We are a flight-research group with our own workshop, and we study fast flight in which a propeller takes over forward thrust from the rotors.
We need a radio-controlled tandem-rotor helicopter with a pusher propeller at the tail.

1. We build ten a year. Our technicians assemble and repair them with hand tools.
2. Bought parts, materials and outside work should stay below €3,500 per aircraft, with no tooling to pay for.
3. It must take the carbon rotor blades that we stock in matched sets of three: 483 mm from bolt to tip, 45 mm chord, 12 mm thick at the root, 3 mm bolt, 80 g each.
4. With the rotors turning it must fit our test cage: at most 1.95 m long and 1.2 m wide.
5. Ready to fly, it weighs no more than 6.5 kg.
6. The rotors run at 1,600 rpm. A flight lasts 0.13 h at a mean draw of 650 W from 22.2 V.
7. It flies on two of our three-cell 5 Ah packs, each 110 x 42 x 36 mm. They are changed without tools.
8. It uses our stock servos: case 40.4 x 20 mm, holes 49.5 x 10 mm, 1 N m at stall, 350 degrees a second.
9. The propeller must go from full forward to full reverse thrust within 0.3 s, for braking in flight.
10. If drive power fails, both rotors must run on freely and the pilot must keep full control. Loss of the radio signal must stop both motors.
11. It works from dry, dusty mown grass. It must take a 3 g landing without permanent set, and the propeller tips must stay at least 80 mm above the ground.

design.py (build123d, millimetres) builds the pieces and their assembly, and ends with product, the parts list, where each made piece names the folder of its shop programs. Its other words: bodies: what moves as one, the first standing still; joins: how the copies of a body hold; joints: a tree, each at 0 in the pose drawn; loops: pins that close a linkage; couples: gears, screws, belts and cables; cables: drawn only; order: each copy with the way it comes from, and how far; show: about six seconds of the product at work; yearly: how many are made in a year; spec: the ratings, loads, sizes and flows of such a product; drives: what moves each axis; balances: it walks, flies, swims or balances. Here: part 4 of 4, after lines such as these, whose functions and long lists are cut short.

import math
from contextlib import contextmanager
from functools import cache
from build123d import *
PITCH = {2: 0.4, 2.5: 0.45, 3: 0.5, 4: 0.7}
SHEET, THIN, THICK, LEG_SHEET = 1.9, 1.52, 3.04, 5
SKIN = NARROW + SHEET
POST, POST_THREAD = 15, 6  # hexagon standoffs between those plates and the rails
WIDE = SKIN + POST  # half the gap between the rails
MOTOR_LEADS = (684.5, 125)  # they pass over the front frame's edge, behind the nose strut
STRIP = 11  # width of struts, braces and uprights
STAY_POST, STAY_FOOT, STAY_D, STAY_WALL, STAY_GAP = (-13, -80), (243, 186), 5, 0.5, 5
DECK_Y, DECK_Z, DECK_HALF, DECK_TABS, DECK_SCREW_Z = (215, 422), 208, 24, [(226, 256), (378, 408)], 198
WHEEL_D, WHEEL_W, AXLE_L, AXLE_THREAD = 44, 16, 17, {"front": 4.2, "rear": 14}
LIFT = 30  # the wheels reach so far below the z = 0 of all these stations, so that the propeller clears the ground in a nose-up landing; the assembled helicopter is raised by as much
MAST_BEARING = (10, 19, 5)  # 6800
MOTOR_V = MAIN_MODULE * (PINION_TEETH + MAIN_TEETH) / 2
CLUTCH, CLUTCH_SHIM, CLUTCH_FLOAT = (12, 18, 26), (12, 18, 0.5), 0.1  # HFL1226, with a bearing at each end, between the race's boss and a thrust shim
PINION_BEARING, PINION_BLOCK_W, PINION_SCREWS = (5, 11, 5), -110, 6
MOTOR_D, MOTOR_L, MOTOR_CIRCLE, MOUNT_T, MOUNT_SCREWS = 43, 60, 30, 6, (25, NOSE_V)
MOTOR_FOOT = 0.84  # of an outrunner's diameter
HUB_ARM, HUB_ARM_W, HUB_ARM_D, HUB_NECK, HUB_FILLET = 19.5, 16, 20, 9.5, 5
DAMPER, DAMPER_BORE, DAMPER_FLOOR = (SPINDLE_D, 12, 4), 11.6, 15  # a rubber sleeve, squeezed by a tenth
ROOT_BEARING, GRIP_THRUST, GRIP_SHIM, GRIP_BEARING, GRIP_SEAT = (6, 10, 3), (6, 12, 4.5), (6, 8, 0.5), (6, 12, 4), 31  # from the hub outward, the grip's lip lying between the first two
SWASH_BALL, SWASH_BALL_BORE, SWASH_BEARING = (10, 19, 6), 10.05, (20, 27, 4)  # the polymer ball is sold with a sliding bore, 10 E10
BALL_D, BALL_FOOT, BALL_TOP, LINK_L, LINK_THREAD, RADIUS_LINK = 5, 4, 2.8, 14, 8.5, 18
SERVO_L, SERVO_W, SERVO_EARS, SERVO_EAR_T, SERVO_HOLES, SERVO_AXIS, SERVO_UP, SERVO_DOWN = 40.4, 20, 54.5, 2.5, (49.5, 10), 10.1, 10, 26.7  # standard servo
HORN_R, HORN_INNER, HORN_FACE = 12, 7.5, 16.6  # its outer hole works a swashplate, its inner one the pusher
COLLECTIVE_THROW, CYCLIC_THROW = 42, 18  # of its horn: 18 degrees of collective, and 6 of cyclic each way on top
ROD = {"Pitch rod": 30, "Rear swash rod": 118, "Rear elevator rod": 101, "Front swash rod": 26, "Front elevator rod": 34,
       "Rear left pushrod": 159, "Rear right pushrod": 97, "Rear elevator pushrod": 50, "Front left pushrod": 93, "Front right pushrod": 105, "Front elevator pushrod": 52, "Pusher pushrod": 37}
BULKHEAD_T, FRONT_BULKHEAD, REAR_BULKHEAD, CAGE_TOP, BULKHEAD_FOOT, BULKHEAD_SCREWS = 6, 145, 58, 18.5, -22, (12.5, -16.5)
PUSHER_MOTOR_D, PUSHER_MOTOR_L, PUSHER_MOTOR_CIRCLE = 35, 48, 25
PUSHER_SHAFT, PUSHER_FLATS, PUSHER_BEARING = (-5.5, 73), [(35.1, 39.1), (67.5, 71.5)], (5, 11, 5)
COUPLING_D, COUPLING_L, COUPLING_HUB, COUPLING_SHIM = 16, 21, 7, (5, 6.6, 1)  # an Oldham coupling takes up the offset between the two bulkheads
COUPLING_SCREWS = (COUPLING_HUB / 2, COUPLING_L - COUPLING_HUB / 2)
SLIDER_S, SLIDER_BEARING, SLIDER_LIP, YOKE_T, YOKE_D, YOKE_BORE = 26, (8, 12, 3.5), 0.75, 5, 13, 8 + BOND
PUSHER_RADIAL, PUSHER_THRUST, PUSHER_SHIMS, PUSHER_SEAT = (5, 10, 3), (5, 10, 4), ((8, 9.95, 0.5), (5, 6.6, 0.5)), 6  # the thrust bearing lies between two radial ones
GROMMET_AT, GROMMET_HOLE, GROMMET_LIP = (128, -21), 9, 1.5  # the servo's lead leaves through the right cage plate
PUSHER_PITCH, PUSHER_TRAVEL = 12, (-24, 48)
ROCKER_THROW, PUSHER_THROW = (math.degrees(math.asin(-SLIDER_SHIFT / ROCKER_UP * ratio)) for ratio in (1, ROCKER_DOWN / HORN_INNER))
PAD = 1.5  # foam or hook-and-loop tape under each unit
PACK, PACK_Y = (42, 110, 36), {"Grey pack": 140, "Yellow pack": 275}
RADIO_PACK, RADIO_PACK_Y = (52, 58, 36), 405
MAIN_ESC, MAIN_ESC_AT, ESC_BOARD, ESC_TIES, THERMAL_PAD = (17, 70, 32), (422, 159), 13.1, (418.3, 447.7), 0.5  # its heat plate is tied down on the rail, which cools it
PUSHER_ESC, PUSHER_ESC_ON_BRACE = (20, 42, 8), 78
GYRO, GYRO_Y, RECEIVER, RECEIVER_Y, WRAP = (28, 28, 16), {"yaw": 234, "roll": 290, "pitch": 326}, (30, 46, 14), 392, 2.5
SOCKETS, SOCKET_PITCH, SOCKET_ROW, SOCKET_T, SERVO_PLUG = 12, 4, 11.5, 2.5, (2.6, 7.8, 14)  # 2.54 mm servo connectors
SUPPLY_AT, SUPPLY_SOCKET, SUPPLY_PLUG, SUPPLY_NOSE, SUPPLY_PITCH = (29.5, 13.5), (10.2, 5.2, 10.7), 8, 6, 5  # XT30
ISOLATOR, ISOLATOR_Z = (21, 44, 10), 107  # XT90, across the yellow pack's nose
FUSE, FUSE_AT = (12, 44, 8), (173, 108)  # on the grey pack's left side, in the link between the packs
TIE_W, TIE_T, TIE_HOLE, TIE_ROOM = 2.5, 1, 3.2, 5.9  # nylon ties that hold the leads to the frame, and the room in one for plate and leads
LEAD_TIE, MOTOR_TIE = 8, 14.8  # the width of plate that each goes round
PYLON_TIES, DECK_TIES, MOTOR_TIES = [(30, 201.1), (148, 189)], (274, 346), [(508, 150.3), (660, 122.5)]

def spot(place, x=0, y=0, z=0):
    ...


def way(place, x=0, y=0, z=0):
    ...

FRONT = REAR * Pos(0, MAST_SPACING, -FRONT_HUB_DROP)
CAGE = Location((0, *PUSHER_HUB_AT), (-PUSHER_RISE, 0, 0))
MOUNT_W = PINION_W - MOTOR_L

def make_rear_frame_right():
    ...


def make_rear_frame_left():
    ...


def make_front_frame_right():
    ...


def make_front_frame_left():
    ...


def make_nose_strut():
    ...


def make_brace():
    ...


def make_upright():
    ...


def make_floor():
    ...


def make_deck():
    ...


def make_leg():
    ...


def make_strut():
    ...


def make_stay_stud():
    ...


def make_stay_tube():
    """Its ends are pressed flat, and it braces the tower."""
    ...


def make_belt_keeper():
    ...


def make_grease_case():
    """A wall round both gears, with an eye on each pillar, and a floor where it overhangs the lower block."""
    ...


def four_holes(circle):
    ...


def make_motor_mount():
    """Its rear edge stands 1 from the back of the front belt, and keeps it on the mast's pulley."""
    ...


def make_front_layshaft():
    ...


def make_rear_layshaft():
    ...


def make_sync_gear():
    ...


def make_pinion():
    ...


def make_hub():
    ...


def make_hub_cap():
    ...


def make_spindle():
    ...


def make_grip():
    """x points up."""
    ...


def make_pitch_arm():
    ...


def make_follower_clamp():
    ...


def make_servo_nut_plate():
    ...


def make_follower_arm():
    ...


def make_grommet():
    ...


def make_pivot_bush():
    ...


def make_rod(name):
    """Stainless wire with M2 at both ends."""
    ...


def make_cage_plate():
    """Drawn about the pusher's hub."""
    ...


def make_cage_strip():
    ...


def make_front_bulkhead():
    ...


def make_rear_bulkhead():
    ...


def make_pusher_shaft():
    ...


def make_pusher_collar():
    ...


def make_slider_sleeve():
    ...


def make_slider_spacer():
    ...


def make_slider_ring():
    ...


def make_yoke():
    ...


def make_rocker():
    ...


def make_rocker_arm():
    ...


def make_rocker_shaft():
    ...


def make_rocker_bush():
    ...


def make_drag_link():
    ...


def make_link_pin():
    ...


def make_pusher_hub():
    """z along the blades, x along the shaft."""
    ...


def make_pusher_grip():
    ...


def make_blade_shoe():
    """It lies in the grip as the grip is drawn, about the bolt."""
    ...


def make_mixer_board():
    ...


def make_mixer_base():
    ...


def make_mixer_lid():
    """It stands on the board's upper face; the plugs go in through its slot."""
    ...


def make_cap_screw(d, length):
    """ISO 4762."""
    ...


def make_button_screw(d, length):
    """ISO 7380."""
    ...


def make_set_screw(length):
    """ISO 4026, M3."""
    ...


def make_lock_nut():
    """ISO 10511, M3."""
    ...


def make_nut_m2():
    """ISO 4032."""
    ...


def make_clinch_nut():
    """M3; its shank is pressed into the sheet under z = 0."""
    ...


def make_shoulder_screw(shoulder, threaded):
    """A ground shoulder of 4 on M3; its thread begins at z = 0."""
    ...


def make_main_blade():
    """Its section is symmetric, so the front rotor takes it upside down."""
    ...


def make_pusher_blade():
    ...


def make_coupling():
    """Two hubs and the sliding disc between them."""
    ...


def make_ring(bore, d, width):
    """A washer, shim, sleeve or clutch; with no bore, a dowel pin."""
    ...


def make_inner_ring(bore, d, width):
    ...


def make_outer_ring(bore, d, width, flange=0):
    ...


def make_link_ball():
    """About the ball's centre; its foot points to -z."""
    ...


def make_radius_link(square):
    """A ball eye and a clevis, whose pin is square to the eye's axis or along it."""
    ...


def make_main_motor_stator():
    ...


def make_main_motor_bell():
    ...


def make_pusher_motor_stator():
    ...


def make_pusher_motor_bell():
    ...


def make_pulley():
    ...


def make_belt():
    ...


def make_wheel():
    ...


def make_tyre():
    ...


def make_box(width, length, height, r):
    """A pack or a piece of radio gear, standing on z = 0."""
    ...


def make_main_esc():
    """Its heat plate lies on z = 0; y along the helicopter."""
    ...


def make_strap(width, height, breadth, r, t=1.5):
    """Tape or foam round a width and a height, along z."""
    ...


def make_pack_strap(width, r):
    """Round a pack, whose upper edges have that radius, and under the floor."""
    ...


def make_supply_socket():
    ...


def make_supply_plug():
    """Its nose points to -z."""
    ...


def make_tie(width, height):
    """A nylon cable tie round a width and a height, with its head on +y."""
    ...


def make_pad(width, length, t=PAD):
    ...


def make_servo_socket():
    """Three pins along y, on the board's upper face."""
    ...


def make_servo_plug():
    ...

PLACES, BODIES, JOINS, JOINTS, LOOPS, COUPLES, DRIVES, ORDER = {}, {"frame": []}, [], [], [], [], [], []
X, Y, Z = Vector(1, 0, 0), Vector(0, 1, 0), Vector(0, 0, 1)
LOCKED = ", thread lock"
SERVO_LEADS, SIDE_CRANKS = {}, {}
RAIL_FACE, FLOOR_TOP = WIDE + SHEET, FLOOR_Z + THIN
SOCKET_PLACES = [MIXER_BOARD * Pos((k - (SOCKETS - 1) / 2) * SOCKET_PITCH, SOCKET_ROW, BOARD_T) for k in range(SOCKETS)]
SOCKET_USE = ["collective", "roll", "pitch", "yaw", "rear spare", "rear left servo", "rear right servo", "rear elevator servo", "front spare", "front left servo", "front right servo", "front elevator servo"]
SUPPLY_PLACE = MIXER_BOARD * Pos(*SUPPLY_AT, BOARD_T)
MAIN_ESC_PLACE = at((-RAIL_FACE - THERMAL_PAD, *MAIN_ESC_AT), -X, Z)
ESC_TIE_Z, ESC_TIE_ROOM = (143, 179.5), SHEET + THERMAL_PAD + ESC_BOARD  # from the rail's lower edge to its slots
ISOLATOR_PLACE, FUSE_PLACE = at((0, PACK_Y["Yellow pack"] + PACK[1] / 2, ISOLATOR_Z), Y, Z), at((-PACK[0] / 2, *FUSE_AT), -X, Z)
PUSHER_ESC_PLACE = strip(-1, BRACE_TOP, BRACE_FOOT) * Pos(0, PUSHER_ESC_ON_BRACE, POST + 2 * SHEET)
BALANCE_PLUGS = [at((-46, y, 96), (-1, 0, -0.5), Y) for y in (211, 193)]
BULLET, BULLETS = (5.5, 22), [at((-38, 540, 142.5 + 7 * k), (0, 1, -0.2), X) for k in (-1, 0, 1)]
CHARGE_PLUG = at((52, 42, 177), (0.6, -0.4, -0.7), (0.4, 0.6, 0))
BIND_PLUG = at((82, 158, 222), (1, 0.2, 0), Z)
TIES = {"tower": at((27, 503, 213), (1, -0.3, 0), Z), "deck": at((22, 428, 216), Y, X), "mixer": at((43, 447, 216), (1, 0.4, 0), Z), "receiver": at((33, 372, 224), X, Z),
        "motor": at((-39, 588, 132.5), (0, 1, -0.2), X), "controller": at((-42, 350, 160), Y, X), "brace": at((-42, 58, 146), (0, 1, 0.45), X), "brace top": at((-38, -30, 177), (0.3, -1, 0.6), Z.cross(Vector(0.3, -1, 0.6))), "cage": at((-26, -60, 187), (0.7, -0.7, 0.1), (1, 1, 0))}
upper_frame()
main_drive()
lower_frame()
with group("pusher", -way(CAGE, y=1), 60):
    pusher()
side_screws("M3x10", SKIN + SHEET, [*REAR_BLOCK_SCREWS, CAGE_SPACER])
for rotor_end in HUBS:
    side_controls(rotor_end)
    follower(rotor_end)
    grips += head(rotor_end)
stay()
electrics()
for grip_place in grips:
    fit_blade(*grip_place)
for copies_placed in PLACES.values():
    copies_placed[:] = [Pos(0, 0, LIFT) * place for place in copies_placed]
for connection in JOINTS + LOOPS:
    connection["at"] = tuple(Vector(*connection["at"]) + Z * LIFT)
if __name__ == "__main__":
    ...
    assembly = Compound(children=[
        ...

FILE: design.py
        *[place * make_grease_case() for place in PLACES["Grease case"]],  # Grease case
        *[place * make_front_layshaft() for place in PLACES["Front layshaft"]],  # Front layshaft
        *[place * make_rear_layshaft() for place in PLACES["Rear layshaft"]],  # Rear layshaft
        *[place * make_sync_gear() for place in PLACES["Sync gear"]],  # Sync gear
        *[place * make_pulley() for place in PLACES["Pulley"]],  # Pulley
        *[place * make_deck() for place in PLACES["Deck"]],  # Deck
        *[place * make_belt() for place in PLACES["Belt"]],  # Belt
        *[place * make_belt_keeper() for place in PLACES["Belt keeper"]],  # Belt keeper
        *[place * make_motor_mount() for place in PLACES["Motor mount"]],  # Motor mount
        *[place * make_main_motor_stator() for place in PLACES["Main motor stator"]],  # Main motor stator
        *[place * make_main_motor_bell() for place in PLACES["Main motor bell"]],  # Main motor bell
        *[place * make_pinion() for place in PLACES["Pinion"]],  # Pinion
        *[place * make_front_frame_left() for place in PLACES["Front frame left"]],  # Front frame left
        *[place * make_rear_frame_left() for place in PLACES["Rear frame left"]],  # Rear frame left
        *[place * make_nose_strut() for place in PLACES["Nose strut"]],  # Nose strut
        *[place * make_brace() for place in PLACES["Brace"]],  # Brace
        *[place * make_front_frame_right() for place in PLACES["Front frame right"]],  # Front frame right
        *[place * make_rear_frame_right() for place in PLACES["Rear frame right"]],  # Rear frame right
        *[place * make_floor() for place in PLACES["Floor"]],  # Floor
        *[place * make_leg() for place in PLACES["Leg"]],  # Leg
        *[place * make_strut() for place in PLACES["Strut"]],  # Strut
        *[place * make_wheel() for place in PLACES["Wheel"]],  # Wheel
        *[place * make_tyre() for place in PLACES["Tyre"]],  # Tyre
        *[place * make_shoulder_screw(AXLE_L, AXLE_THREAD["front"]) for place in PLACES["Axle, thread lock"]],  # Axle, thread lock
        *[place * make_shoulder_screw(AXLE_L, AXLE_THREAD["rear"]) for place in PLACES["Rear axle, thread lock"]],  # Rear axle, thread lock
        *[place * make_ring(3.2, 8, SHEET) for place in PLACES["Upright shim"]],  # Upright shim
        *[place * make_upright() for place in PLACES["Upright"]],  # Upright
        *[place * make_rear_bulkhead() for place in PLACES["Rear bulkhead"]],  # Rear bulkhead
        *[place * make_pusher_shaft() for place in PLACES["Pusher shaft"]],  # Pusher shaft
        *[place * make_pusher_collar() for place in PLACES["Pusher collar"]],  # Pusher collar
        *[place * make_coupling() for place in PLACES["Coupling"]],  # Coupling
        *[place * make_ring(*COUPLING_SHIM) for place in PLACES["Coupling shim"]],  # Coupling shim
        *[place * make_front_bulkhead() for place in PLACES["Front bulkhead"]],  # Front bulkhead
        *[place * make_pusher_motor_stator() for place in PLACES["Pusher motor stator"]],  # Pusher motor stator
        *[place * make_pusher_motor_bell() for place in PLACES["Pusher motor bell"]],  # Pusher motor bell
        *[place * make_cage_plate() for place in PLACES["Cage plate"]],  # Cage plate
        *[place * make_cage_strip() for place in PLACES["Cage strip"]],  # Cage strip
        *[place * make_slider_ring() for place in PLACES["Slider ring"]],  # Slider ring
        *[place * make_slider_spacer() for place in PLACES["Slider spacer"]],  # Slider spacer
        *[place * make_slider_sleeve() for place in PLACES["Slider sleeve"]],  # Slider sleeve
        *[place * make_yoke() for place in PLACES["Yoke"]],  # Yoke
        *[place * make_pusher_hub() for place in PLACES["Pusher hub"]],  # Pusher hub
        *[place * make_pusher_grip() for place in PLACES["Pusher grip"]],  # Pusher grip
        *[place * make_ring(*PUSHER_SHIMS[0]) for place in PLACES["Pusher shim"]],  # Pusher shim
        *[place * make_ring(*PUSHER_SHIMS[1]) for place in PLACES["Pusher inner shim"]],  # Pusher inner shim
        *[place * make_ring(3.1, 6, 1) for place in PLACES["Pusher washer"]],  # Pusher washer

        *[place * make_radius_link(False) for place in PLACES["Pusher link"]],  # Pusher link
        *[place * make_link_ball() for place in PLACES["Pusher ball"]],  # Pusher ball
        *[place * make_pusher_blade() for place in PLACES["Pusher blade"]],  # Pusher blade
        *[place * make_blade_shoe() for place in PLACES["Blade shoe"]],  # Blade shoe
        *[place * make_cap_screw(3, 18) for place in PLACES["Pusher blade bolt"]],  # Pusher blade bolt
        *[place * make_rocker() for place in PLACES["Rocker"]],  # Rocker
        *[place * make_rocker_arm() for place in PLACES["Rocker arm"]],  # Rocker arm
        *[place * make_rocker_shaft() for place in PLACES["Rocker shaft"]],  # Rocker shaft
        *[place * make_rocker_bush() for place in PLACES["Rocker bush"]],  # Rocker bush
        *[place * make_drag_link() for place in PLACES["Drag link"]],  # Drag link
        *[place * make_link_pin() for place in PLACES["Link pin"]],  # Link pin
        *[place * make_pivot_bush() for place in PLACES["Pivot bush"]],  # Pivot bush
        *[place * make_rod("Pusher pushrod") for place in PLACES["Pusher pushrod"]],  # Pusher pushrod
        *[place * make_rod("Rear left pushrod") for place in PLACES["Rear left pushrod"]],  # Rear left pushrod
        *[place * make_rod("Rear swash rod") for place in PLACES["Rear swash rod"]],  # Rear swash rod
        *[place * make_rod("Rear right pushrod") for place in PLACES["Rear right pushrod"]],  # Rear right pushrod
        *[place * make_follower_clamp() for place in PLACES["Follower clamp"]],  # Follower clamp
        *[place * make_follower_arm() for place in PLACES["Follower arm"]],  # Follower arm
        *[place * make_radius_link(True) for place in PLACES["Follower link"]],  # Follower link
        *[place * make_link_ball() for place in PLACES["Follower ball"]],  # Follower ball
        *[place * make_hub() for place in PLACES["Hub"]],  # Hub
        *[place * make_hub_cap() for place in PLACES["Hub cap"]],  # Hub cap
        *[place * make_ring(*DAMPER) for place in PLACES["Damper"]],  # Damper
        *[place * make_shoulder_screw(HUB_ARM_W, 6) for place in PLACES["Flap pin"]],  # Flap pin
        *[place * make_spindle() for place in PLACES["Spindle"]],  # Spindle
        *[place * make_grip() for place in PLACES["Grip"]],  # Grip
        *[place * make_pitch_arm() for place in PLACES["Pitch arm"]],  # Pitch arm
        *[place * make_rod("Pitch rod") for place in PLACES["Pitch rod"]],  # Pitch rod
        *[place * make_nut_m2() for place in PLACES["Nut M2"]],  # Nut M2
        *[place * make_ring(*GRIP_SHIM) for place in PLACES["Grip shim"]],  # Grip shim
        *[place * make_ring(4.1, 7.9, 1) for place in PLACES["Spindle washer"]],  # Spindle washer
        *[place * make_rod("Front left pushrod") for place in PLACES["Front left pushrod"]],  # Front left pushrod
        *[place * make_rod("Front swash rod") for place in PLACES["Front swash rod"]],  # Front swash rod
        *[place * make_rod("Front right pushrod") for place in PLACES["Front right pushrod"]],  # Front right pushrod
        *[place * make_stay_stud() for place in PLACES["Stay stud"]],  # Stay stud
        *[place * make_ring(3.2, 6, STAY_GAP) for place in PLACES["Stay spacer"]],  # Stay spacer
        *[place * make_stay_tube() for place in PLACES["Stay tube"]],  # Stay tube
        *[place * make_pad(*PACK[:2]) for place in PLACES["Pack tape"]],  # Pack tape
        *[place * make_box(*PACK, 4) for place in PLACES["Grey pack"]],  # Grey pack
        *[place * make_box(*PACK, 4) for place in PLACES["Yellow pack"]],  # Yellow pack
        *[place * make_pack_strap(PACK[0], 4) for place in PLACES["Pack strap"]],  # Pack strap
        *[place * make_pack_strap(RADIO_PACK[1], 2) for place in PLACES["Radio pack strap"]],  # Radio pack strap
        *[place * make_pad(48, 54) for place in PLACES["Unit tape"]],  # Unit tape
        *[place * make_box(*RADIO_PACK, 2) for place in PLACES["Radio pack"]],  # Radio pack
        *[place * make_pad(MAIN_ESC[2], MAIN_ESC[1], THERMAL_PAD) for place in PLACES["Thermal pad"]],  # Thermal pad
        *[place * make_main_esc() for place in PLACES["Main speed controller"]],  # Main speed controller
        *[place * make_tie(ESC_TIE_Z[1] - ESC_TIE_Z[0], ESC_TIE_ROOM) for place in PLACES["Controller tie"]],  # Controller tie
        *[place * make_pad(STRIP, 36) for place in PLACES["Strip tape"]],  # Strip tape
        *[place * make_box(*PUSHER_ESC, 2) for place in PLACES["Pusher speed controller"]],  # Pusher speed controller
        *[place * make_box(*GYRO, 1.5) for place in PLACES["Gyro"]],  # Gyro
        *[place * make_strap(GYRO[0], GYRO[2], GYRO[1] - 3, 1.5, WRAP) for place in PLACES["Gyro wrap"]],  # Gyro wrap
        *[place * make_pad(25, 13) for place in PLACES["Gyro tape"]],  # Gyro tape
        *[place * make_box(*RECEIVER, 1.5) for place in PLACES["Receiver"]],  # Receiver
        *[place * make_strap(RECEIVER[0], RECEIVER[2], 26, 1.5, WRAP) for place in PLACES["Receiver wrap"]],  # Receiver wrap
        *[place * make_pad(70, 34) for place in PLACES["Mixer tape"]],  # Mixer tape
        *[place * make_mixer_base() for place in PLACES["Mixer base"]],  # Mixer base
        *[place * make_mixer_board() for place in PLACES["Mixer board"]],  # Mixer board
        *[place * make_servo_socket() for place in PLACES["Servo socket"]],  # Servo socket
        *[place * make_mixer_lid() for place in PLACES["Mixer lid"]],  # Mixer lid
        *[place * make_servo_plug() for place in PLACES["Servo plug"]],  # Servo plug
        *[place * make_supply_socket() for place in PLACES["Supply socket"]],  # Supply socket
        *[place * make_supply_plug() for place in PLACES["Supply plug"]],  # Supply plug
        *[place * make_box(*ISOLATOR, 1.5) for place in PLACES["Battery plug"]],  # Battery plug
        *[place * make_box(*FUSE, 3) for place in PLACES["Fuse"]],  # Fuse
        *[place * make_grommet() for place in PLACES["Grommet"]],  # Grommet
        *[place * make_box(12, 4, 8, 0.5) for place in PLACES["Balance plug"]],  # Balance plug
        *[place * make_box(7, 4, 15, 0.5) for place in PLACES["Lead plug"]],  # Lead plug
        *[place * make_strap(10, 10, 13, 4.9) for place in PLACES["Cable tie"]],  # Cable tie
        *[place * make_tie(LEAD_TIE, TIE_ROOM) for place in PLACES["Lead tie"]],  # Lead tie
        *[place * make_tie(MOTOR_TIE, TIE_ROOM) for place in PLACES["Motor lead tie"]],  # Motor lead tie
        *[place * make_ring(0, *BULLET) for place in PLACES["Bullet connector"]],  # Bullet connector
        *[place * make_main_blade() for place in PLACES["Rear blade"]],  # Rear blade
        *[place * make_main_blade() for place in PLACES["Front blade"]],  # Front blade
        *[place * make_inner_ring(*SWASH_BEARING) for place in PLACES["Bearing 6704 inner ring"]],  # Bearing 6704 inner ring
        *[place * make_outer_ring(*SWASH_BEARING) for place in PLACES["Bearing 6704 outer ring"]],  # Bearing 6704 outer ring
        *[place * make_inner_ring(*MAST_BEARING) for place in PLACES["Bearing 6800 inner ring"]],  # Bearing 6800 inner ring
        *[place * make_outer_ring(*MAST_BEARING) for place in PLACES["Bearing 6800 outer ring"]],  # Bearing 6800 outer ring
        *[place * make_inner_ring(*PINION_BEARING) for place in PLACES["Bearing 685 inner ring"]],  # Bearing 685 inner ring
        *[place * make_outer_ring(*PINION_BEARING) for place in PLACES["Bearing 685 outer ring"]],  # Bearing 685 outer ring
        *[place * make_inner_ring(*PUSHER_BEARING) for place in PLACES["Bearing F685 inner ring"]],  # Bearing F685 inner ring
        *[place * make_outer_ring(*PUSHER_BEARING, 12.5) for place in PLACES["Bearing F685 outer ring"]],  # Bearing F685 outer ring
        *[place * make_inner_ring(*PUSHER_RADIAL) for place in PLACES["Bearing MR105 inner ring"]],  # Bearing MR105 inner ring
        *[place * make_outer_ring(*PUSHER_RADIAL) for place in PLACES["Bearing MR105 outer ring"]],  # Bearing MR105 outer ring
        *[place * make_inner_ring(*ROOT_BEARING) for place in PLACES["Bearing MR106 inner ring"]],  # Bearing MR106 inner ring
        *[place * make_outer_ring(*ROOT_BEARING) for place in PLACES["Bearing MR106 outer ring"]],  # Bearing MR106 outer ring
        *[place * make_inner_ring(*GRIP_BEARING) for place in PLACES["Bearing MR126 inner ring"]],  # Bearing MR126 inner ring
        *[place * make_outer_ring(*GRIP_BEARING) for place in PLACES["Bearing MR126 outer ring"]],  # Bearing MR126 outer ring
        *[place * make_inner_ring(*SLIDER_BEARING) for place in PLACES["Bearing MR128 inner ring"]],  # Bearing MR128 inner ring
        *[place * make_outer_ring(*SLIDER_BEARING) for place in PLACES["Bearing MR128 outer ring"]],  # Bearing MR128 outer ring
        *[place * make_button_screw(2.5, 8) for place in PLACES["Button screw M2.5x8, thread lock"]],  # Button screw M2.5x8, thread lock
        *[place * make_button_screw(3, 10) for place in PLACES["Button screw M3x10, thread lock"]],  # Button screw M3x10, thread lock
        *[place * make_button_screw(3, 12) for place in PLACES["Button screw M3x12, thread lock"]],  # Button screw M3x12, thread lock
        *[place * make_button_screw(3, 16) for place in PLACES["Button screw M3x16, thread lock"]],  # Button screw M3x16, thread lock
        *[place * make_button_screw(3, 30) for place in PLACES["Button screw M3x30, thread lock"]],  # Button screw M3x30, thread lock
        *[place * make_button_screw(3, 6) for place in PLACES["Button screw M3x6, thread lock"]],  # Button screw M3x6, thread lock
        *[place * make_button_screw(3, 8) for place in PLACES["Button screw M3x8, thread lock"]],  # Button screw M3x8, thread lock
        *[place * make_button_screw(4, 12) for place in PLACES["Button screw M4x12, thread lock"]],  # Button screw M4x12, thread lock
        *[place * make_cap_screw(2, 10) for place in PLACES["Cap screw M2x10, thread lock"]],  # Cap screw M2x10, thread lock
        *[place * make_cap_screw(2, 25) for place in PLACES["Cap screw M2x25, thread lock"]],  # Cap screw M2x25, thread lock
        *[place * make_cap_screw(2, 6) for place in PLACES["Cap screw M2x6, thread lock"]],  # Cap screw M2x6, thread lock
        *[place * make_cap_screw(3, 20) for place in PLACES["Shanked bolt M3x20"]],  # Shanked bolt M3x20
        *[place * make_cap_screw(3, 25) for place in PLACES["Shanked bolt M3x25"]],  # Shanked bolt M3x25
        *[place * make_cap_screw(3, 6) for place in PLACES["Cap screw M3x6, thread lock"]],  # Cap screw M3x6, thread lock
        *[place * make_cap_screw(3, 40) for place in PLACES["Cap screw M3x40, thread lock"]],  # Cap screw M3x40, thread lock
        *[place * make_cap_screw(4, 8) for place in PLACES["Cap screw M4x8, thread lock"]],  # Cap screw M4x8, thread lock
        *[place * make_cap_screw(4, 12) for place in PLACES["Cap screw M4x12, thread lock"]],  # Cap screw M4x12, thread lock
        *[place * make_button_screw(2.5, 12) for place in PLACES["Case screw"]],  # Case screw
        *[place * make_clinch_nut() for place in PLACES["Clinch nut"]],  # Clinch nut
        *[place * make_ring(0, 2, 10) for place in PLACES["Dowel 2x10"]],  # Dowel 2x10
        *[place * make_ring(0, 2, 6) for place in PLACES["Dowel 2x6"]],  # Dowel 2x6
        *[place * make_ring(0, 2, 8) for place in PLACES["Dowel 2x8"]],  # Dowel 2x8
        *[place * make_ring(0, 3, 14) for place in PLACES["Dowel 3x14"]],  # Dowel 3x14
        *[place * make_lock_nut() for place in PLACES["Lock nut M3"]],  # Lock nut M3
        *[place * make_servo_nut_plate() for place in PLACES["Servo nut plate"]],  # Servo nut plate
        *[place * make_set_screw(4) for place in PLACES["Set screw M3x4, thread lock"]],  # Set screw M3x4, thread lock
        *[place * make_ring(6.2, 12, 3.5) for place in PLACES["Thrust bearing F6 cage"]],  # Thrust bearing F6 cage
        *[place * make_ring(6, 11.8, 1) for place in PLACES["Thrust bearing F6 shaft washer"]],  # Thrust bearing F6 shaft washer
        *[place * make_ring(5.2, 10, 3) for place in PLACES["Thrust bearing F5 cage"]],  # Thrust bearing F5 cage
        *[place * make_ring(5, 9.8, 1) for place in PLACES["Thrust bearing F5 shaft washer"]],  # Thrust bearing F5 shaft washer
        *[place * make_ring(3.2, 7, 0.5) for place in PLACES["Washer M3"]],  # Washer M3
        *[place * make_ring(4.3, 9, 0.8) for place in PLACES["Washer M4"]],  # Washer M4
    ])

BLACK, BLUE, NYLON = "#17181b anodised aluminium", "#3d5592 anodised aluminium", "black plastic"
ALLOY, SHEET_ALLOY = "aluminium 6061-T6", "aluminium 5052-H32"


def made(material, finish, *names):
    return {name: {"folder": name.lower().replace(" ", "_"), "material": material, "finish": finish} for name in names}


def bought(name, material, finish, grams, **words):
    return {"bought": name, "material": material, "finish": finish, "grams": grams, **words}


def thread(d, start, end, male=False):
    return {"male": male, "d": d, "pitch": PITCH[d], "from": list(start), "to": list(end)}


def shanked(length, plain_for, grams):
    return bought(f"shanked socket screw M3 x {length}, 12.9, plain for {plain_for}", "steel", "black steel", grams, threads=[thread(3, (0, 0, -plain_for), (0, 0, -length), True)])


def shoulder_screw(shoulder, threaded, grams):
    return bought(f"shoulder screw 4 x {shoulder}, M3 x {threaded:.0f}, 12.9, ground", "steel", "steel", grams, threads=[thread(3, (0, 0, 0), (0, 0, -threaded), True)])


def shim(bore, d, t):
    return bought(f"shim ring {bore:g} x {d:g} x {t:g}", "steel", "steel", round(0.0062 * (d * d - bore * bore) * t, 2))


def motor_threads(d, circle):
    return [thread(d, (p.X, p.Y, 0), (p.X, p.Y, 6)) for p in four_holes(circle)]


MAIN_MOTOR = "brushless outrunner motor 3536, 43 x 60, 780 KV, 22.2 V, 50 A, shaft 6 with a flat, sensorless"
PUSHER_MOTOR = "brushless outrunner motor 2826, 500 KV, 22.2 V, 30 A, shaft 5 with a flat, sensorless"
SERVO = "hobby servo standard 55 g, metal gears and horn, 1 N m, with potentiometer"
BALL_LINK, FOLLOWER_LINK, PUSHER_LINK = "ball link M2 with 5 mm ball", "radius link 18 with 5 mm ball, pin across", "radius link 18 with 5 mm ball, pin along"
FREEWHEEL = "autorotation freewheel: roller clutch with bearings HFL1226, on a hardened inner race, bore 10, cross-drilled 3"
SWASH_JOINT, WHEEL = "polymer spherical plain bearing KGLM-10, 10 x 19 x 9, bore 10 E10", "model aircraft wheel 44 x 16, bore 4"
PIECES = {
    **made(SHEET_ALLOY, BLACK, "Pylon plate", "Tower plate", "Rail", "Floor", "Deck", "Pylon cover", "Upright", "Brace", "Nose strut", "Servo nut plate",
           "Front frame left", "Front frame right", "Rear frame left", "Rear frame right"),
    **made(SHEET_ALLOY, BLUE, "Cage plate", "Cage strip"),
    **made(ALLOY, BLUE, "Front bulkhead", "Rear bulkhead", "Slider ring", "Yoke"),
    **made(ALLOY, "#8c9be0 anodised aluminium", "Pusher grip"),
    **made(ALLOY, BLACK, "Head block", "Mast block", "Foot block", "Pinion block", "Gearbox block", "Hub", "Hub cap", "Grip", "Leg", "Follower clamp", "Bellcrank", "Front bellcrank",
           "Rocker", "Rocker arm", "Swash inner ring", "Swash outer ring"),
    **made(ALLOY, "aluminium", "Motor mount", "Spacer", "Tab spacer", "Gearbox pillar", "Strut", "Stay stud", "Stay tube", "Collar", "Gear sleeve", "Pusher collar"),
    **made("acetal (POM)", "white plastic", "Main gear"),
    **made("hardened shaft steel", "blackened steel", "Pusher shaft"),
    **made("alloy steel 42CrMo4", "blackened steel", "Rear mast", "Front mast", "Front layshaft", "Rear layshaft", "Spindle", "Pinion", "Sync gear", "Pusher hub", "Belt keeper"),
    **made("stainless steel 304", "stainless steel", "Pitch arm", "Follower arm", *ROD),
    **made("stainless steel 303", "stainless steel", "Link pin", "Rocker shaft"),
    **made("brass C360", "brass", "Rocker bush", "Guide sleeve", "Guide roller", "Pivot bush", "Crank axle", "Slider sleeve", "Slider spacer"),
    **made("brass C260", "brass", "Drag link"),
    **made("PA12", NYLON, "Swash guide", "Grease case", "Blade shoe", "Mixer base", "Mixer lid"),
    **made("FR4", "green", "Mixer board"),
    **{name: bought("carbon rotor blade 483 x 45, symmetric, root 12, bushed for M3, from a set matched in mass and balance", "carbon fibre", "#1d1f22 plastic", 80) for name in ("Rear blade", "Front blade")},
    "Pusher blade": bought("carbon tail rotor blade 111 x 28, root 5, bore 3, from a matched pair", "carbon fibre", NYLON, 6),
    **{name: {"bought": {"Button": "ISO7380", "Cap": "ISO4762", "Set": "ISO4026"}[name.split()[0]] + " " + name.split()[2][:-1], "finish": "zinc steel" if name[0] == "B" else "black steel"}
       for name in PLACES if " screw " in name},
    **{name: {"bought": "ISO2338 " + name.split()[1]} for name in PLACES if name.startswith("Dowel")},
    **{f"Bearing {size} {ring} ring": {"bought": f"BEARING {size}"} for size in ("6800", "685") for ring in ("inner", "outer")},
    **{f"Bearing {size} {ring} ring": bought(f"{'open' if size == 'MR105' else 'shielded'} ball bearing {size}, {sizes}", "steel", "steel", round(grams * share, 1))
       for size, sizes, grams in (("6704", "20 x 27 x 4", 6), ("MR105", "5 x 10 x 3", 0.9), ("MR106", "6 x 10 x 3", 0.7), ("MR126", "6 x 12 x 4", 1.7), ("F685", "5 x 11 x 5, flanged", 2.2), ("MR128", "8 x 12 x 3.5", 1))
       for ring, share in (("inner", 0.3), ("outer", 0.7))},
    **{f"Thrust bearing {size} {part}": bought(f"thrust ball bearing {sizes}", "steel", "steel", grams)
       for size, sizes, third in (("F5", "F5-10M, 5 x 10 x 4", 0.4), ("F6", "F6-12M, 6 x 12 x 4.5", 0.7)) for part, grams in (("cage", 2 * third), ("shaft washer", third))},
    "Nut M2": {"bought": "ISO4032 M2"}, "Clinch nut": {"bought": "CLINCH M3"}, "Lock nut M3": {"bought": "ISO10511 M3"}, "Washer M3": {"bought": "ISO7089 M3"}, "Washer M4": {"bought": "ISO7089 M4"},
    "Damper": bought("rotor head damper sleeve 8 x 12 x 4, NBR 80 Shore A", "rubber", "black rubber", 0.3),
    "Clutch shim": shim(*CLUTCH_SHIM), "Grip shim": shim(*GRIP_SHIM), "Spindle washer": shim(4, 8, 1), "Coupling shim": shim(*COUPLING_SHIM),
    "Pusher shim": shim(8, 10, 0.5), "Pusher inner shim": shim(*PUSHER_SHIMS[1]), "Pusher washer": shim(3, 6, 1),
    "Coupling": bought("Oldham coupling 16 x 21, bores 5, 1.6 N m, for 0.5 of offset", "aluminium", "#d9a441 anodised aluminium", 8, threads=[thread(3, (COUPLING_D / 2, 0, z), (2.5, 0, z)) for z in COUPLING_SCREWS]),
    "Post" + LOCKED: bought("aluminium hexagon standoff M3 x 15 + 6, male and female, 5.5 across flats", "aluminium", "aluminium", 1.1,
                            threads=[thread(3, (0, 0, 0), (0, 0, -POST_THREAD), True), thread(3, (0, 0, POST), (0, 0, POST - POST_THREAD))]),
    "Stay spacer": bought("aluminium round spacer M3 x 5, plain, outside 6", "aluminium", "aluminium", 0.3),
    "Axle" + LOCKED: shoulder_screw(AXLE_L, AXLE_THREAD["front"], 2.4), "Rear axle" + LOCKED: shoulder_screw(AXLE_L, AXLE_THREAD["rear"], 2.8), "Flap pin": shoulder_screw(HUB_ARM_W, 6, 2.4),
    "Shanked bolt M3x25": shanked(25, 18, 1.7), "Shanked bolt M3x20": shanked(20, 14, 1.4), "Pusher blade bolt": shanked(18, 11.5, 1.3),
    "Wheel": bought(WHEEL, "nylon", "light grey plastic", 4), "Tyre": bought(WHEEL, "rubber", "#3a3836 rubber", 9),
    "One-way clutch": bought(FREEWHEEL, "steel", "steel", 18), "Clutch race": bought(FREEWHEEL, "steel", "steel", 14),
    "Pulley": bought("timing pulley HTD 5M, 22 teeth, 15 mm belt, bore 10, cross-drilled 3", "aluminium", "aluminium", 43),
    "Belt": bought("timing belt HTD 5M, 5 mm pitch, 15 wide, endless, 750 long", "rubber", "black rubber", 41, flexible=True),
    "Swash ball": bought(SWASH_JOINT, "bearing polymer", "#d8cf9f plastic", 1), "Swash ball race": bought(SWASH_JOINT, "nylon", NYLON, 1),
    "Ball link": bought(BALL_LINK, "nylon", NYLON, 0.3, threads=[thread(2, (LINK_L, 0, 0), (LINK_L - LINK_THREAD, 0, 0))]),
    "Follower link": bought(FOLLOWER_LINK, "nylon", NYLON, 0.5), "Pusher link": bought(PUSHER_LINK, "nylon", NYLON, 0.5),
    **{name: bought(unit, "steel", "steel", 0.4) for name, unit in (("Link ball", BALL_LINK), ("Follower ball", FOLLOWER_LINK), ("Pusher ball", PUSHER_LINK), ("Guide ball", "link ball 5 mm, bore 2"))},
    "Servo": bought(SERVO, "nylon", NYLON, 53), "Servo horn": bought(SERVO, "aluminium", BLACK, 3, threads=[thread(2, (0, r, HORN_FACE), (0, r, HORN_FACE - 3.2)) for r in (HORN_INNER, HORN_R)]),
    "Main motor stator": bought(MAIN_MOTOR, "aluminium and copper", "#b9812e anodised aluminium", 190, threads=motor_threads(4, MOTOR_CIRCLE)),
    "Main motor bell": bought(MAIN_MOTOR, "steel", "#c9993a anodised aluminium", 120),
    "Pusher motor stator": bought(PUSHER_MOTOR, "aluminium and copper", "#b9812e anodised aluminium", 110, threads=motor_threads(3, PUSHER_MOTOR_CIRCLE)),
    "Pusher motor bell": bought(PUSHER_MOTOR, "steel", "#c9993a anodised aluminium", 70),
    "Upright shim": bought("aluminium washer 3.2 x 8 x 1.9", "aluminium", BLACK, 0.2),
    **{name: bought("lithium polymer battery pack 3S, 11.1 V, 5 Ah, 25 C, with balance lead", "lithium polymer cells", finish, 385) for name, finish in (("Yellow pack", "#e3d21c plastic"), ("Grey pack", "#b9bdc4 plastic"))},
    "Radio pack": bought("LiFePO4 receiver battery pack 2S, 6.6 V, 2.2 Ah, 10 C, protected, in a case with a 15 A fuse", "lithium iron phosphate cells", NYLON, 135),
    "Main speed controller": bought("brushless speed controller 70 A, 6S, opto, with governor and low-voltage cut-off", "FR4 and aluminium", "#4f8a68 plastic", 62),
    "Pusher speed controller": bought("brushless speed controller 40 A, 6S, opto, with governor and low-voltage cut-off", "FR4 and aluminium", "#c9ccd0 plastic", 24),
    "Gyro": bought("rate gyro for model helicopters, 6.6 V, 30 mA", "ABS", NYLON, 18), "Receiver": bought("radio receiver, 9 channels, 6.6 V, with failsafe and built-in aerial", "ABS", "#33343a plastic", 24),
    **{name: bought("foam rubber strip 2.5 thick, self-adhesive", "foam", "#2f9be6 rubber", 1) for name in ("Gyro wrap", "Receiver wrap")},
    **{name: bought("self-adhesive hook-and-loop tape", "nylon fabric", NYLON, grams) for name, grams in (("Pack tape", 2), ("Unit tape", 1), ("Strip tape", 0.3))},
    **{name: bought("double-sided foam tape 1.5 thick", "foam", NYLON, 0.3) for name in ("Gyro tape", "Mixer tape")},
    "Cable tie": bought("hook-and-loop cable tie, 13 wide", "nylon fabric", "#2f9be6 plastic", 0.6),
    **{name: bought("hook-and-loop battery strap, 20 wide", "nylon fabric", NYLON, 3) for name in ("Pack strap", "Radio pack strap")},
    **{name: bought("nylon cable tie 2.5 wide, 80 N", "nylon", NYLON, 0.3, flexible=True) for name in ("Lead tie", "Motor lead tie", "Controller tie")},
    "Grommet": bought("rubber grommet for a 9 mm hole in 2 mm sheet, bore 6", "rubber", "black rubber", 0.3),
    "Thermal pad": bought("self-adhesive thermal pad 0.5 thick, 3 W/m K", "silicone", "light grey rubber", 2),
    "Bullet connector": bought("3.5 mm bullet plug and socket, 60 A, in heat-shrink", "brass and polyolefin", "white plastic", 2),
    "Supply socket": bought("XT30 board connector, upright, 15 A", "brass and nylon", "#e3d21c plastic", 1), "Supply plug": bought("XT30 cable plug, 15 A", "brass and nylon", "#e3d21c plastic", 1),
    "Servo socket": bought("pin header 1 x 3, 2.54 mm", "brass and nylon", NYLON, 0.2), "Servo plug": bought("servo plug, 3 poles, 2.54 mm, keyed", "nylon", NYLON, 0.4),
    "Battery plug": bought("XT90-S anti-spark plug and socket, 90 A, in heat-shrink", "nylon", "white plastic", 15),
    "Fuse": bought("MIDI fuse 100 A, 32 V, between 5.5 mm bullet plugs, in heat-shrink", "copper and nylon", "#c8281e plastic", 14),
    "Balance plug": bought("JST XH plug, 4 poles", "nylon", "white plastic", 0.5), "Lead plug": bought("JST RCY plug, 2 poles", "nylon", "#c8281e plastic", 0.6),
    "Case screw": bought("thread-forming screw for plastics 2.5 x 12", "steel", "black steel", 0.4, threads=[{**thread(2.5, (0, 0, 0), (0, 0, -12), True), "pitch": -1.1}]),
}

# ==== Cables
CABLES = []
RED, WHITE, DARK = "#c8281e plastic", "white plastic", "black rubber"
SIGNAL, SUPPLY, CHARGE, BALANCE = (1.1, DARK, RED, WHITE), (2.4, DARK, RED), (1.5, DARK, RED), (0.8, DARK, WHITE, WHITE, RED)  # flat leads: the diameter of a core, and their colours


def cable(cores, *points):
    """Cores side by side along the points."""
    d, *finishes = cores
    points, across, stations = [Vector(p) for p in points], Z, []
    legs = [(b - a).normalized() for a, b in zip(points, points[1:])]
    for point, along in zip(points, [legs[0], *[(a + b).normalized() for a, b in zip(legs, legs[1:])], legs[-1]]):
        across = (across - along * across.dot(along)).normalized()
        stations.append((point, across, along))
    for k, finish in enumerate(finishes):
        offset = (k - (len(finishes) - 1) / 2) * d
        CABLES.append({"d": d, "finish": finish, "through": [["frame", tuple(point + across * offset + Z * LIFT), tuple(along)] for point, across, along in stations]})


def tied(tie, lane, sense=1, step=2.2):
    """Into a tie and out again, in one of its lanes."""
    x, y = [(0, 0), (1, 0), (-1, 0), (0, 1), (0, -1), (1, 1), (-1, -1), (1, -1), (-1, 1)][lane]
    return [spot(TIES[tie], x * step, y * step, z * sense) for z in (-8, 8)]


def on_deck(x, ties=DECK_TIES):
    """Forward through the ties at one edge of the deck."""
    return [(x, y + dy, DECK_Z + 2.1) for y in ties for dy in (-4, 4)]


def lead(place, x, y, z, out):
    """A lead where it leaves a unit."""
    return [spot(place, x, y, z), spot(place, x, y, z) + way(place, *out)]


def to_mixer(use, lane=0):
    top = spot(SOCKET_PLACES[SOCKET_USE.index(use)], z=SOCKET_T + SERVO_PLUG[2])
    return [top + Vector(9 + lane, 0, 22), top + Vector(11 + lane, 0, 8), top + X * 3, top]


def servo_lead(name, *points):
    cable(SIGNAL, *lead(SERVO_LEADS[name], SERVO_AXIS, 0, 4 - SERVO_DOWN, (2, 0, 0)), *points)


def receiver_port(k, front=False):
    y = RECEIVER_Y + (RECEIVER[1] / 2 if front else -RECEIVER[1] / 2)
    return [(-9 + 3.6 * k, y, DECK_Z + 10), (-9 + 3.6 * k, y + (3 if front else -3), DECK_Z + 10)]


def wiring():
    for lane, (name, *way_out) in enumerate([
            ("rear left servo", (8, 151, 210), (8, 156, 221), (9, 174, 228)),
            ("rear right servo", (-7, 89, 200), (-4, 97, 191), (0, 120, 190), (2, 143, 194), (2, 149, 208), (3, 156, 223), (6, 176, 231)),
            ("rear elevator servo", (-44, 69, 236), (-50, 77, 233), (-50, 112, 230), (-36, 152, 234), (-4, 178, 235))]):
        x, z = 20.5 + lane % 2 * 2.2, 212 + lane * 2
        servo_lead(name, *way_out, (x - 2, 205, z + 14), (x, 232, z + 2), *on_deck(17.4 + 1.3 * lane), (x, 400, z), *tied("deck", lane), *tied("mixer", lane), *to_mixer(name, lane))
    for lane, (name, *way_out) in enumerate([
            ("front left servo", (8, 582, 193), (8.5, 575, 202), (8.5, 555, 204), (7, 528, 206), (9, 510, 212)),
            ("front right servo", (-7, 582, 154), (-5, 575, 146), (-3, 555, 146), (0, 530, 148), (3, 519, 162), (3, 518, 195), (7, 509, 209)),
            ("front elevator servo", (-45, 582, 211), (-51, 574, 212), (-51, 540, 212), (-42, 515, 215), (-5, 508, 216))]):
        servo_lead(name, *way_out, *tied("tower", lane), *to_mixer(name, lane))
    along_pylon = [(SKIN + 1.2, y + dy, z) for y, z in PYLON_TIES for dy in (-4, 4)]
    servo_lead("pusher pitch servo", (6, -90, 202), *[spot(CAGE, x, *GROMMET_AT) for x in (SKIN - 4, SKIN + 4)], (23.5, -76, 208), (21, -50, 207), (21, -22, 203), (20, 6, 201), *along_pylon[:2], (20, 54, 193), (20, 84, 189.5), (17, 110, 189),
               *along_pylon[2:], (17, 185, 190), (20, 202, 201), (23, 216, 213), (24, 240, 212), *on_deck(21.3), (14, 360, 215), *receiver_port(5)[::-1])
    for k, (use, y) in enumerate(GYRO_Y.items()):
        face, z = y + GYRO[2 if use == "roll" else 1] / 2, DECK_Z + 9
        left = [(-10, face + 4.5, z + 6), (-19 - k, face + 8, z + 3), (-20 - k, 335, z + 2 * k)]  # round the gyros ahead of this one
        right = [(10, face + 4.5, z + 7), (19 + k, face + 8, z + 8), (19 + k, 338, z + 7)]
        if use == "yaw":
            left = [left[0], (-18, face + 11, z - 3), *on_deck(-18, DECK_TIES[:1]), left[2]]
        if use == "pitch":
            left = right = []
        cable(SIGNAL, (-5, face, z), (-5, face + 1, z), *left, (-14 + 4 * k, 355, z + k), *receiver_port(k)[::-1])
        cable(SIGNAL, (5, face, z), (5, face + 1, z), *right, (17, 364, z + 7), *tied("receiver", k), (57, 386, 218 - 2 * k), (60, 425, 207 - 2 * k), *to_mixer(use)[1:])
    cable(SIGNAL, *receiver_port(4), (15, 358, 211), *on_deck(22.6)[::-1], (28, 230, 218), (27, 175, 221), (35, 152, 222), (52, 152, 222), spot(BIND_PLUG, z=-4), spot(BIND_PLUG))
    cable(SIGNAL, *receiver_port(5, True), (18, 419, 218), *tied("deck", 3)[1:], *tied("mixer", 3), *to_mixer("collective"))
    front = RADIO_PACK_Y + RADIO_PACK[1] / 2
    inlet = spot(SUPPLY_PLACE, z=SUPPLY_SOCKET[2] + SUPPLY_PLUG)
    cable(SUPPLY, (17, front, 108), (17, front + 4, 108), (30, front + 16, 114), (52, 472, 132), (74, 500, 158), inlet + Vector(14, 0, -4), inlet + X * 4, inlet)
    rear = RADIO_PACK_Y - RADIO_PACK[1] / 2
    cable(CHARGE, (16, rear, 108), (16, rear - 3, 108), (23, 362, 96), (24.5, 340, 90), (25, 300, 96), (25, 180, 99), (28, 155, 104), (38, 140, 118), (40, 100, 160), (41, 70, 184), (44, 54, 186), spot(CHARGE_PLUG, z=-4), spot(CHARGE_PLUG))
    esc = MAIN_ESC_PLACE
    along = math.copysign(MAIN_ESC[1] / 2, way(esc, y=1).Y)
    cable(SIGNAL, *lead(esc, 12, 5, ESC_BOARD, (0, 0, 3)), (-53, 412, 184), (-46, 412, 198), (-30, 424, 211), (-14, 426, 217), *receiver_port(0, True)[::-1])
    motor = FRONT * Pos(0, MOTOR_V, MOUNT_W)
    for k, finish, bullet in zip((-1, 0, 1), (RED, WHITE, DARK), BULLETS):
        dz = 4 * k
        on_rail, on_frame = ([(-RAIL_FACE - 2, y + dy, z + dz) for dy in (-5, 5)] for y, z in MOTOR_TIES)
        cable((3.6, finish), *lead(esc, 2 * dz, along, 6.8, (0, math.copysign(6, along), 0)), (-38, 485, 155 + dz), *on_rail, spot(bullet, z=-5), spot(bullet))
        cable((3.6, finish), *lead(bullet, 0, 0, BULLET[1], (0, 0, 4)), *tied("motor", (3, 1, 4)[k + 1], step=2.7), (-38, 625, 125 + dz), *on_frame, (-35.5, 677, 123.5 + dz),
              (-WIDE - 1, MOTOR_LEADS[0], MOTOR_LEADS[1] + dz), *[spot(motor * Rot(0, 0, 215 + 11 * k), r, 0, z) for r, z in ((26, 3), (MOTOR_FOOT * MOTOR_D / 2, 2.3))])
    nose, tail = PACK_Y["Yellow pack"] + PACK[1] / 2, PACK_Y["Yellow pack"] - PACK[1] / 2
    grey = PACK_Y["Grey pack"] + PACK[1] / 2
    _, y, z = spot(ISOLATOR_PLACE, z=PAD + ISOLATOR[2] / 2)
    end = ISOLATOR[1] / 2
    cable((3.6, RED), (6, nose, 89), (6, nose + 4, 89), (13, nose + 17, 92), (27, nose + 20, 101), (34, y + 6, z - 5), (end + 5, y, z - 5), (end, y, z - 5))
    cable((3.6, DARK), (12, grey, 104), (12, grey + 4, 104), (22, grey + 16, 106), (26, tail + 14, 106), (27, nose - 30, 108), (33, y - 8, z + 5), (end + 5, y, z + 5), (end, y, z + 5))
    fuse = FUSE_PLACE * Pos(0, 0, PAD + FUSE[2] / 2)
    cable((3.6, RED), (-8, tail, 108), (-8, tail - 3, 108), (-17, tail - 10, 108), *lead(fuse, 0, FUSE[1] / 2, 0, (0, 4, 0))[::-1])
    cable((3.6, RED), *lead(fuse, 0, -FUSE[1] / 2, 0, (0, -4, 0)), (-26.5, 138, 117), (-23, 148, 127), (-17, 168, 128), (-6, 190, 128), (2, grey + 14, 118), (2, grey + 3, 108), (2, grey, 108))
    for place, start, out in zip(BALANCE_PLUGS, ((-15, tail, 100), (-15, grey, 100)), (-2, 2)):
        cable(BALANCE, start, Vector(start) + Y * out, (-27, start[1] + 4 * out if out < 0 else 197, 100), (-36, place.position.Y, 100.5), spot(place))
    box = PUSHER_ESC_PLACE * Pos(0, 0, PAD + PUSHER_ESC[2] / 2)
    for k, finish in zip((-1, 1), (RED, DARK)):
        cable((3.6, finish), (-end, y + 2, z - 4 * k), (-end - 5, y + 2, z - 4 * k), (-39, 328 - 2 * k, 117 - 3 * k), (-42, 321 - 2 * k, 137), (-42, 329 - k, 155 + 2 * k), *tied("controller", 1 + (k > 0), 1, 2.1), *lead(esc, 7 * k, -along, 7.4, (0, -math.copysign(5, along), 0))[::-1])
        cable((2.6, finish), (-end, y - 2, z + 4 * k), (-end - 3, y - 2, z + 4 * k), (-28, 326, 113 + 2 * k), (-32, 290, 132 + 1.5 * k), (-38, 238, 150 + 1.5 * k), (-39, 200, 158 + 1.5 * k), (-39, 120, 164 + 1.5 * k), *tied("brace", 3 + (k > 0), -1), (-39, 44, 132 + 3 * k), spot(box, 4 * k, PUSHER_ESC[1] / 2, 0))
    cable(SIGNAL, spot(box, 0, PUSHER_ESC[1] / 2, 0), (-43, 45, 133), *tied("brace", 0), (-42, 120, 168), (-40, 190, 186), (-36, 208, 206), (-25, 232, 212), *on_deck(-22), (-6, 360, 214), *receiver_port(3)[::-1])
    base = CAGE * Pos(0, FRONT_BULKHEAD - 2, 0)
    for k, finish in zip((-1, 0, 1), (RED, DARK, WHITE)):
        cable((2.4, finish), *lead(box, 4 * k, -PUSHER_ESC[1] / 2, 0, (0, -4, 0)), *tied("brace top", k % 3, 1, 2.6), *tied("cage", k % 3, 1, 2.6), (-8 + 3 * k, -72, 193), spot(base, 3 * k - 2, 0, -24), spot(base, 3 * k - 2, 0, -MOTOR_FOOT * PUSHER_MOTOR_D / 2))


wiring()
# Drive rail: two 3S packs in series, 22.2 V, 5 Ah, 125 A, with the 100 A fuse in the link between them, through the battery plug, which is the isolator (12 AWG).
#   Main motor, 50 A peak: the 70 A speed controller, three 12 AWG leads. Pusher motor, 30 A peak: the 40 A speed controller, three 16 AWG leads.
#   Both are sensorless and governed, and stop on throttle hold, loss of signal or low voltage; the packs have no cut-off of their own. The signal leads go to the receiver.
# Radio rail: the 6.6 V pack, 3 A in flight and 10.5 A at the peak (22 A from the cells, 15 A fuse), through a 16 AWG lead and the XT30 (15 A) into the mixer's 2 oz bus,
#   and from there along the servo leads (22 AWG) to servos, gyros and receiver.
#   Pulling the XT30 switches it off. The pack is charged through the loose lead at the tail; the other loose lead binds the receiver.
#   Six swashplate servos, 1.5 A peak each: the mixer's outputs. Pusher pitch servo: the receiver.
#   Roll, pitch and yaw run from the receiver through a gyro each to the mixer; collective goes to it directly.


def flying(second, collective, rear_roll, front_roll, thrust=-PUSHER_THROW):
    move = {"front rotor": 120 * second, "pusher": 240 * second, "pusher pitch servo": thrust}
    for end, roll in (("rear", rear_roll), ("front", front_roll)):
        for name, share in (("left", roll), ("elevator", 0), ("right", -roll)):
            move[f"{end} {name} servo"] = COLLECTIVE_THROW * collective + CYCLIC_THROW * share
    return {"move": move, "seconds": 1, "steady": True}


product = {
    "name": "Tandem rotor RC helicopter with a pusher propeller",
    "yearly": 10,
    "pieces": {name: PIECES[name] for name in PLACES},
    "bodies": BODIES, "joins": JOINS, "joints": JOINTS, "loops": LOOPS, "couples": COUPLES, "drives": DRIVES, "order": ORDER, "cables": CABLES,
    "balances": True,
    "spec": {"grams": 5170, "volts": 22.2, "watts": 650, "rpm": 1600, "run_hours": 0.13},
    "show": [flying(1, 0.5, 0, 0), flying(2, 1, 0, 0), flying(3, 0.75, 1, 1), flying(4, 0.75, -1, 1), flying(5, 0.5, 0, 0, PUSHER_TRAVEL[0]), flying(6, 0.7, 0, 0, PUSHER_TRAVEL[1])],
}
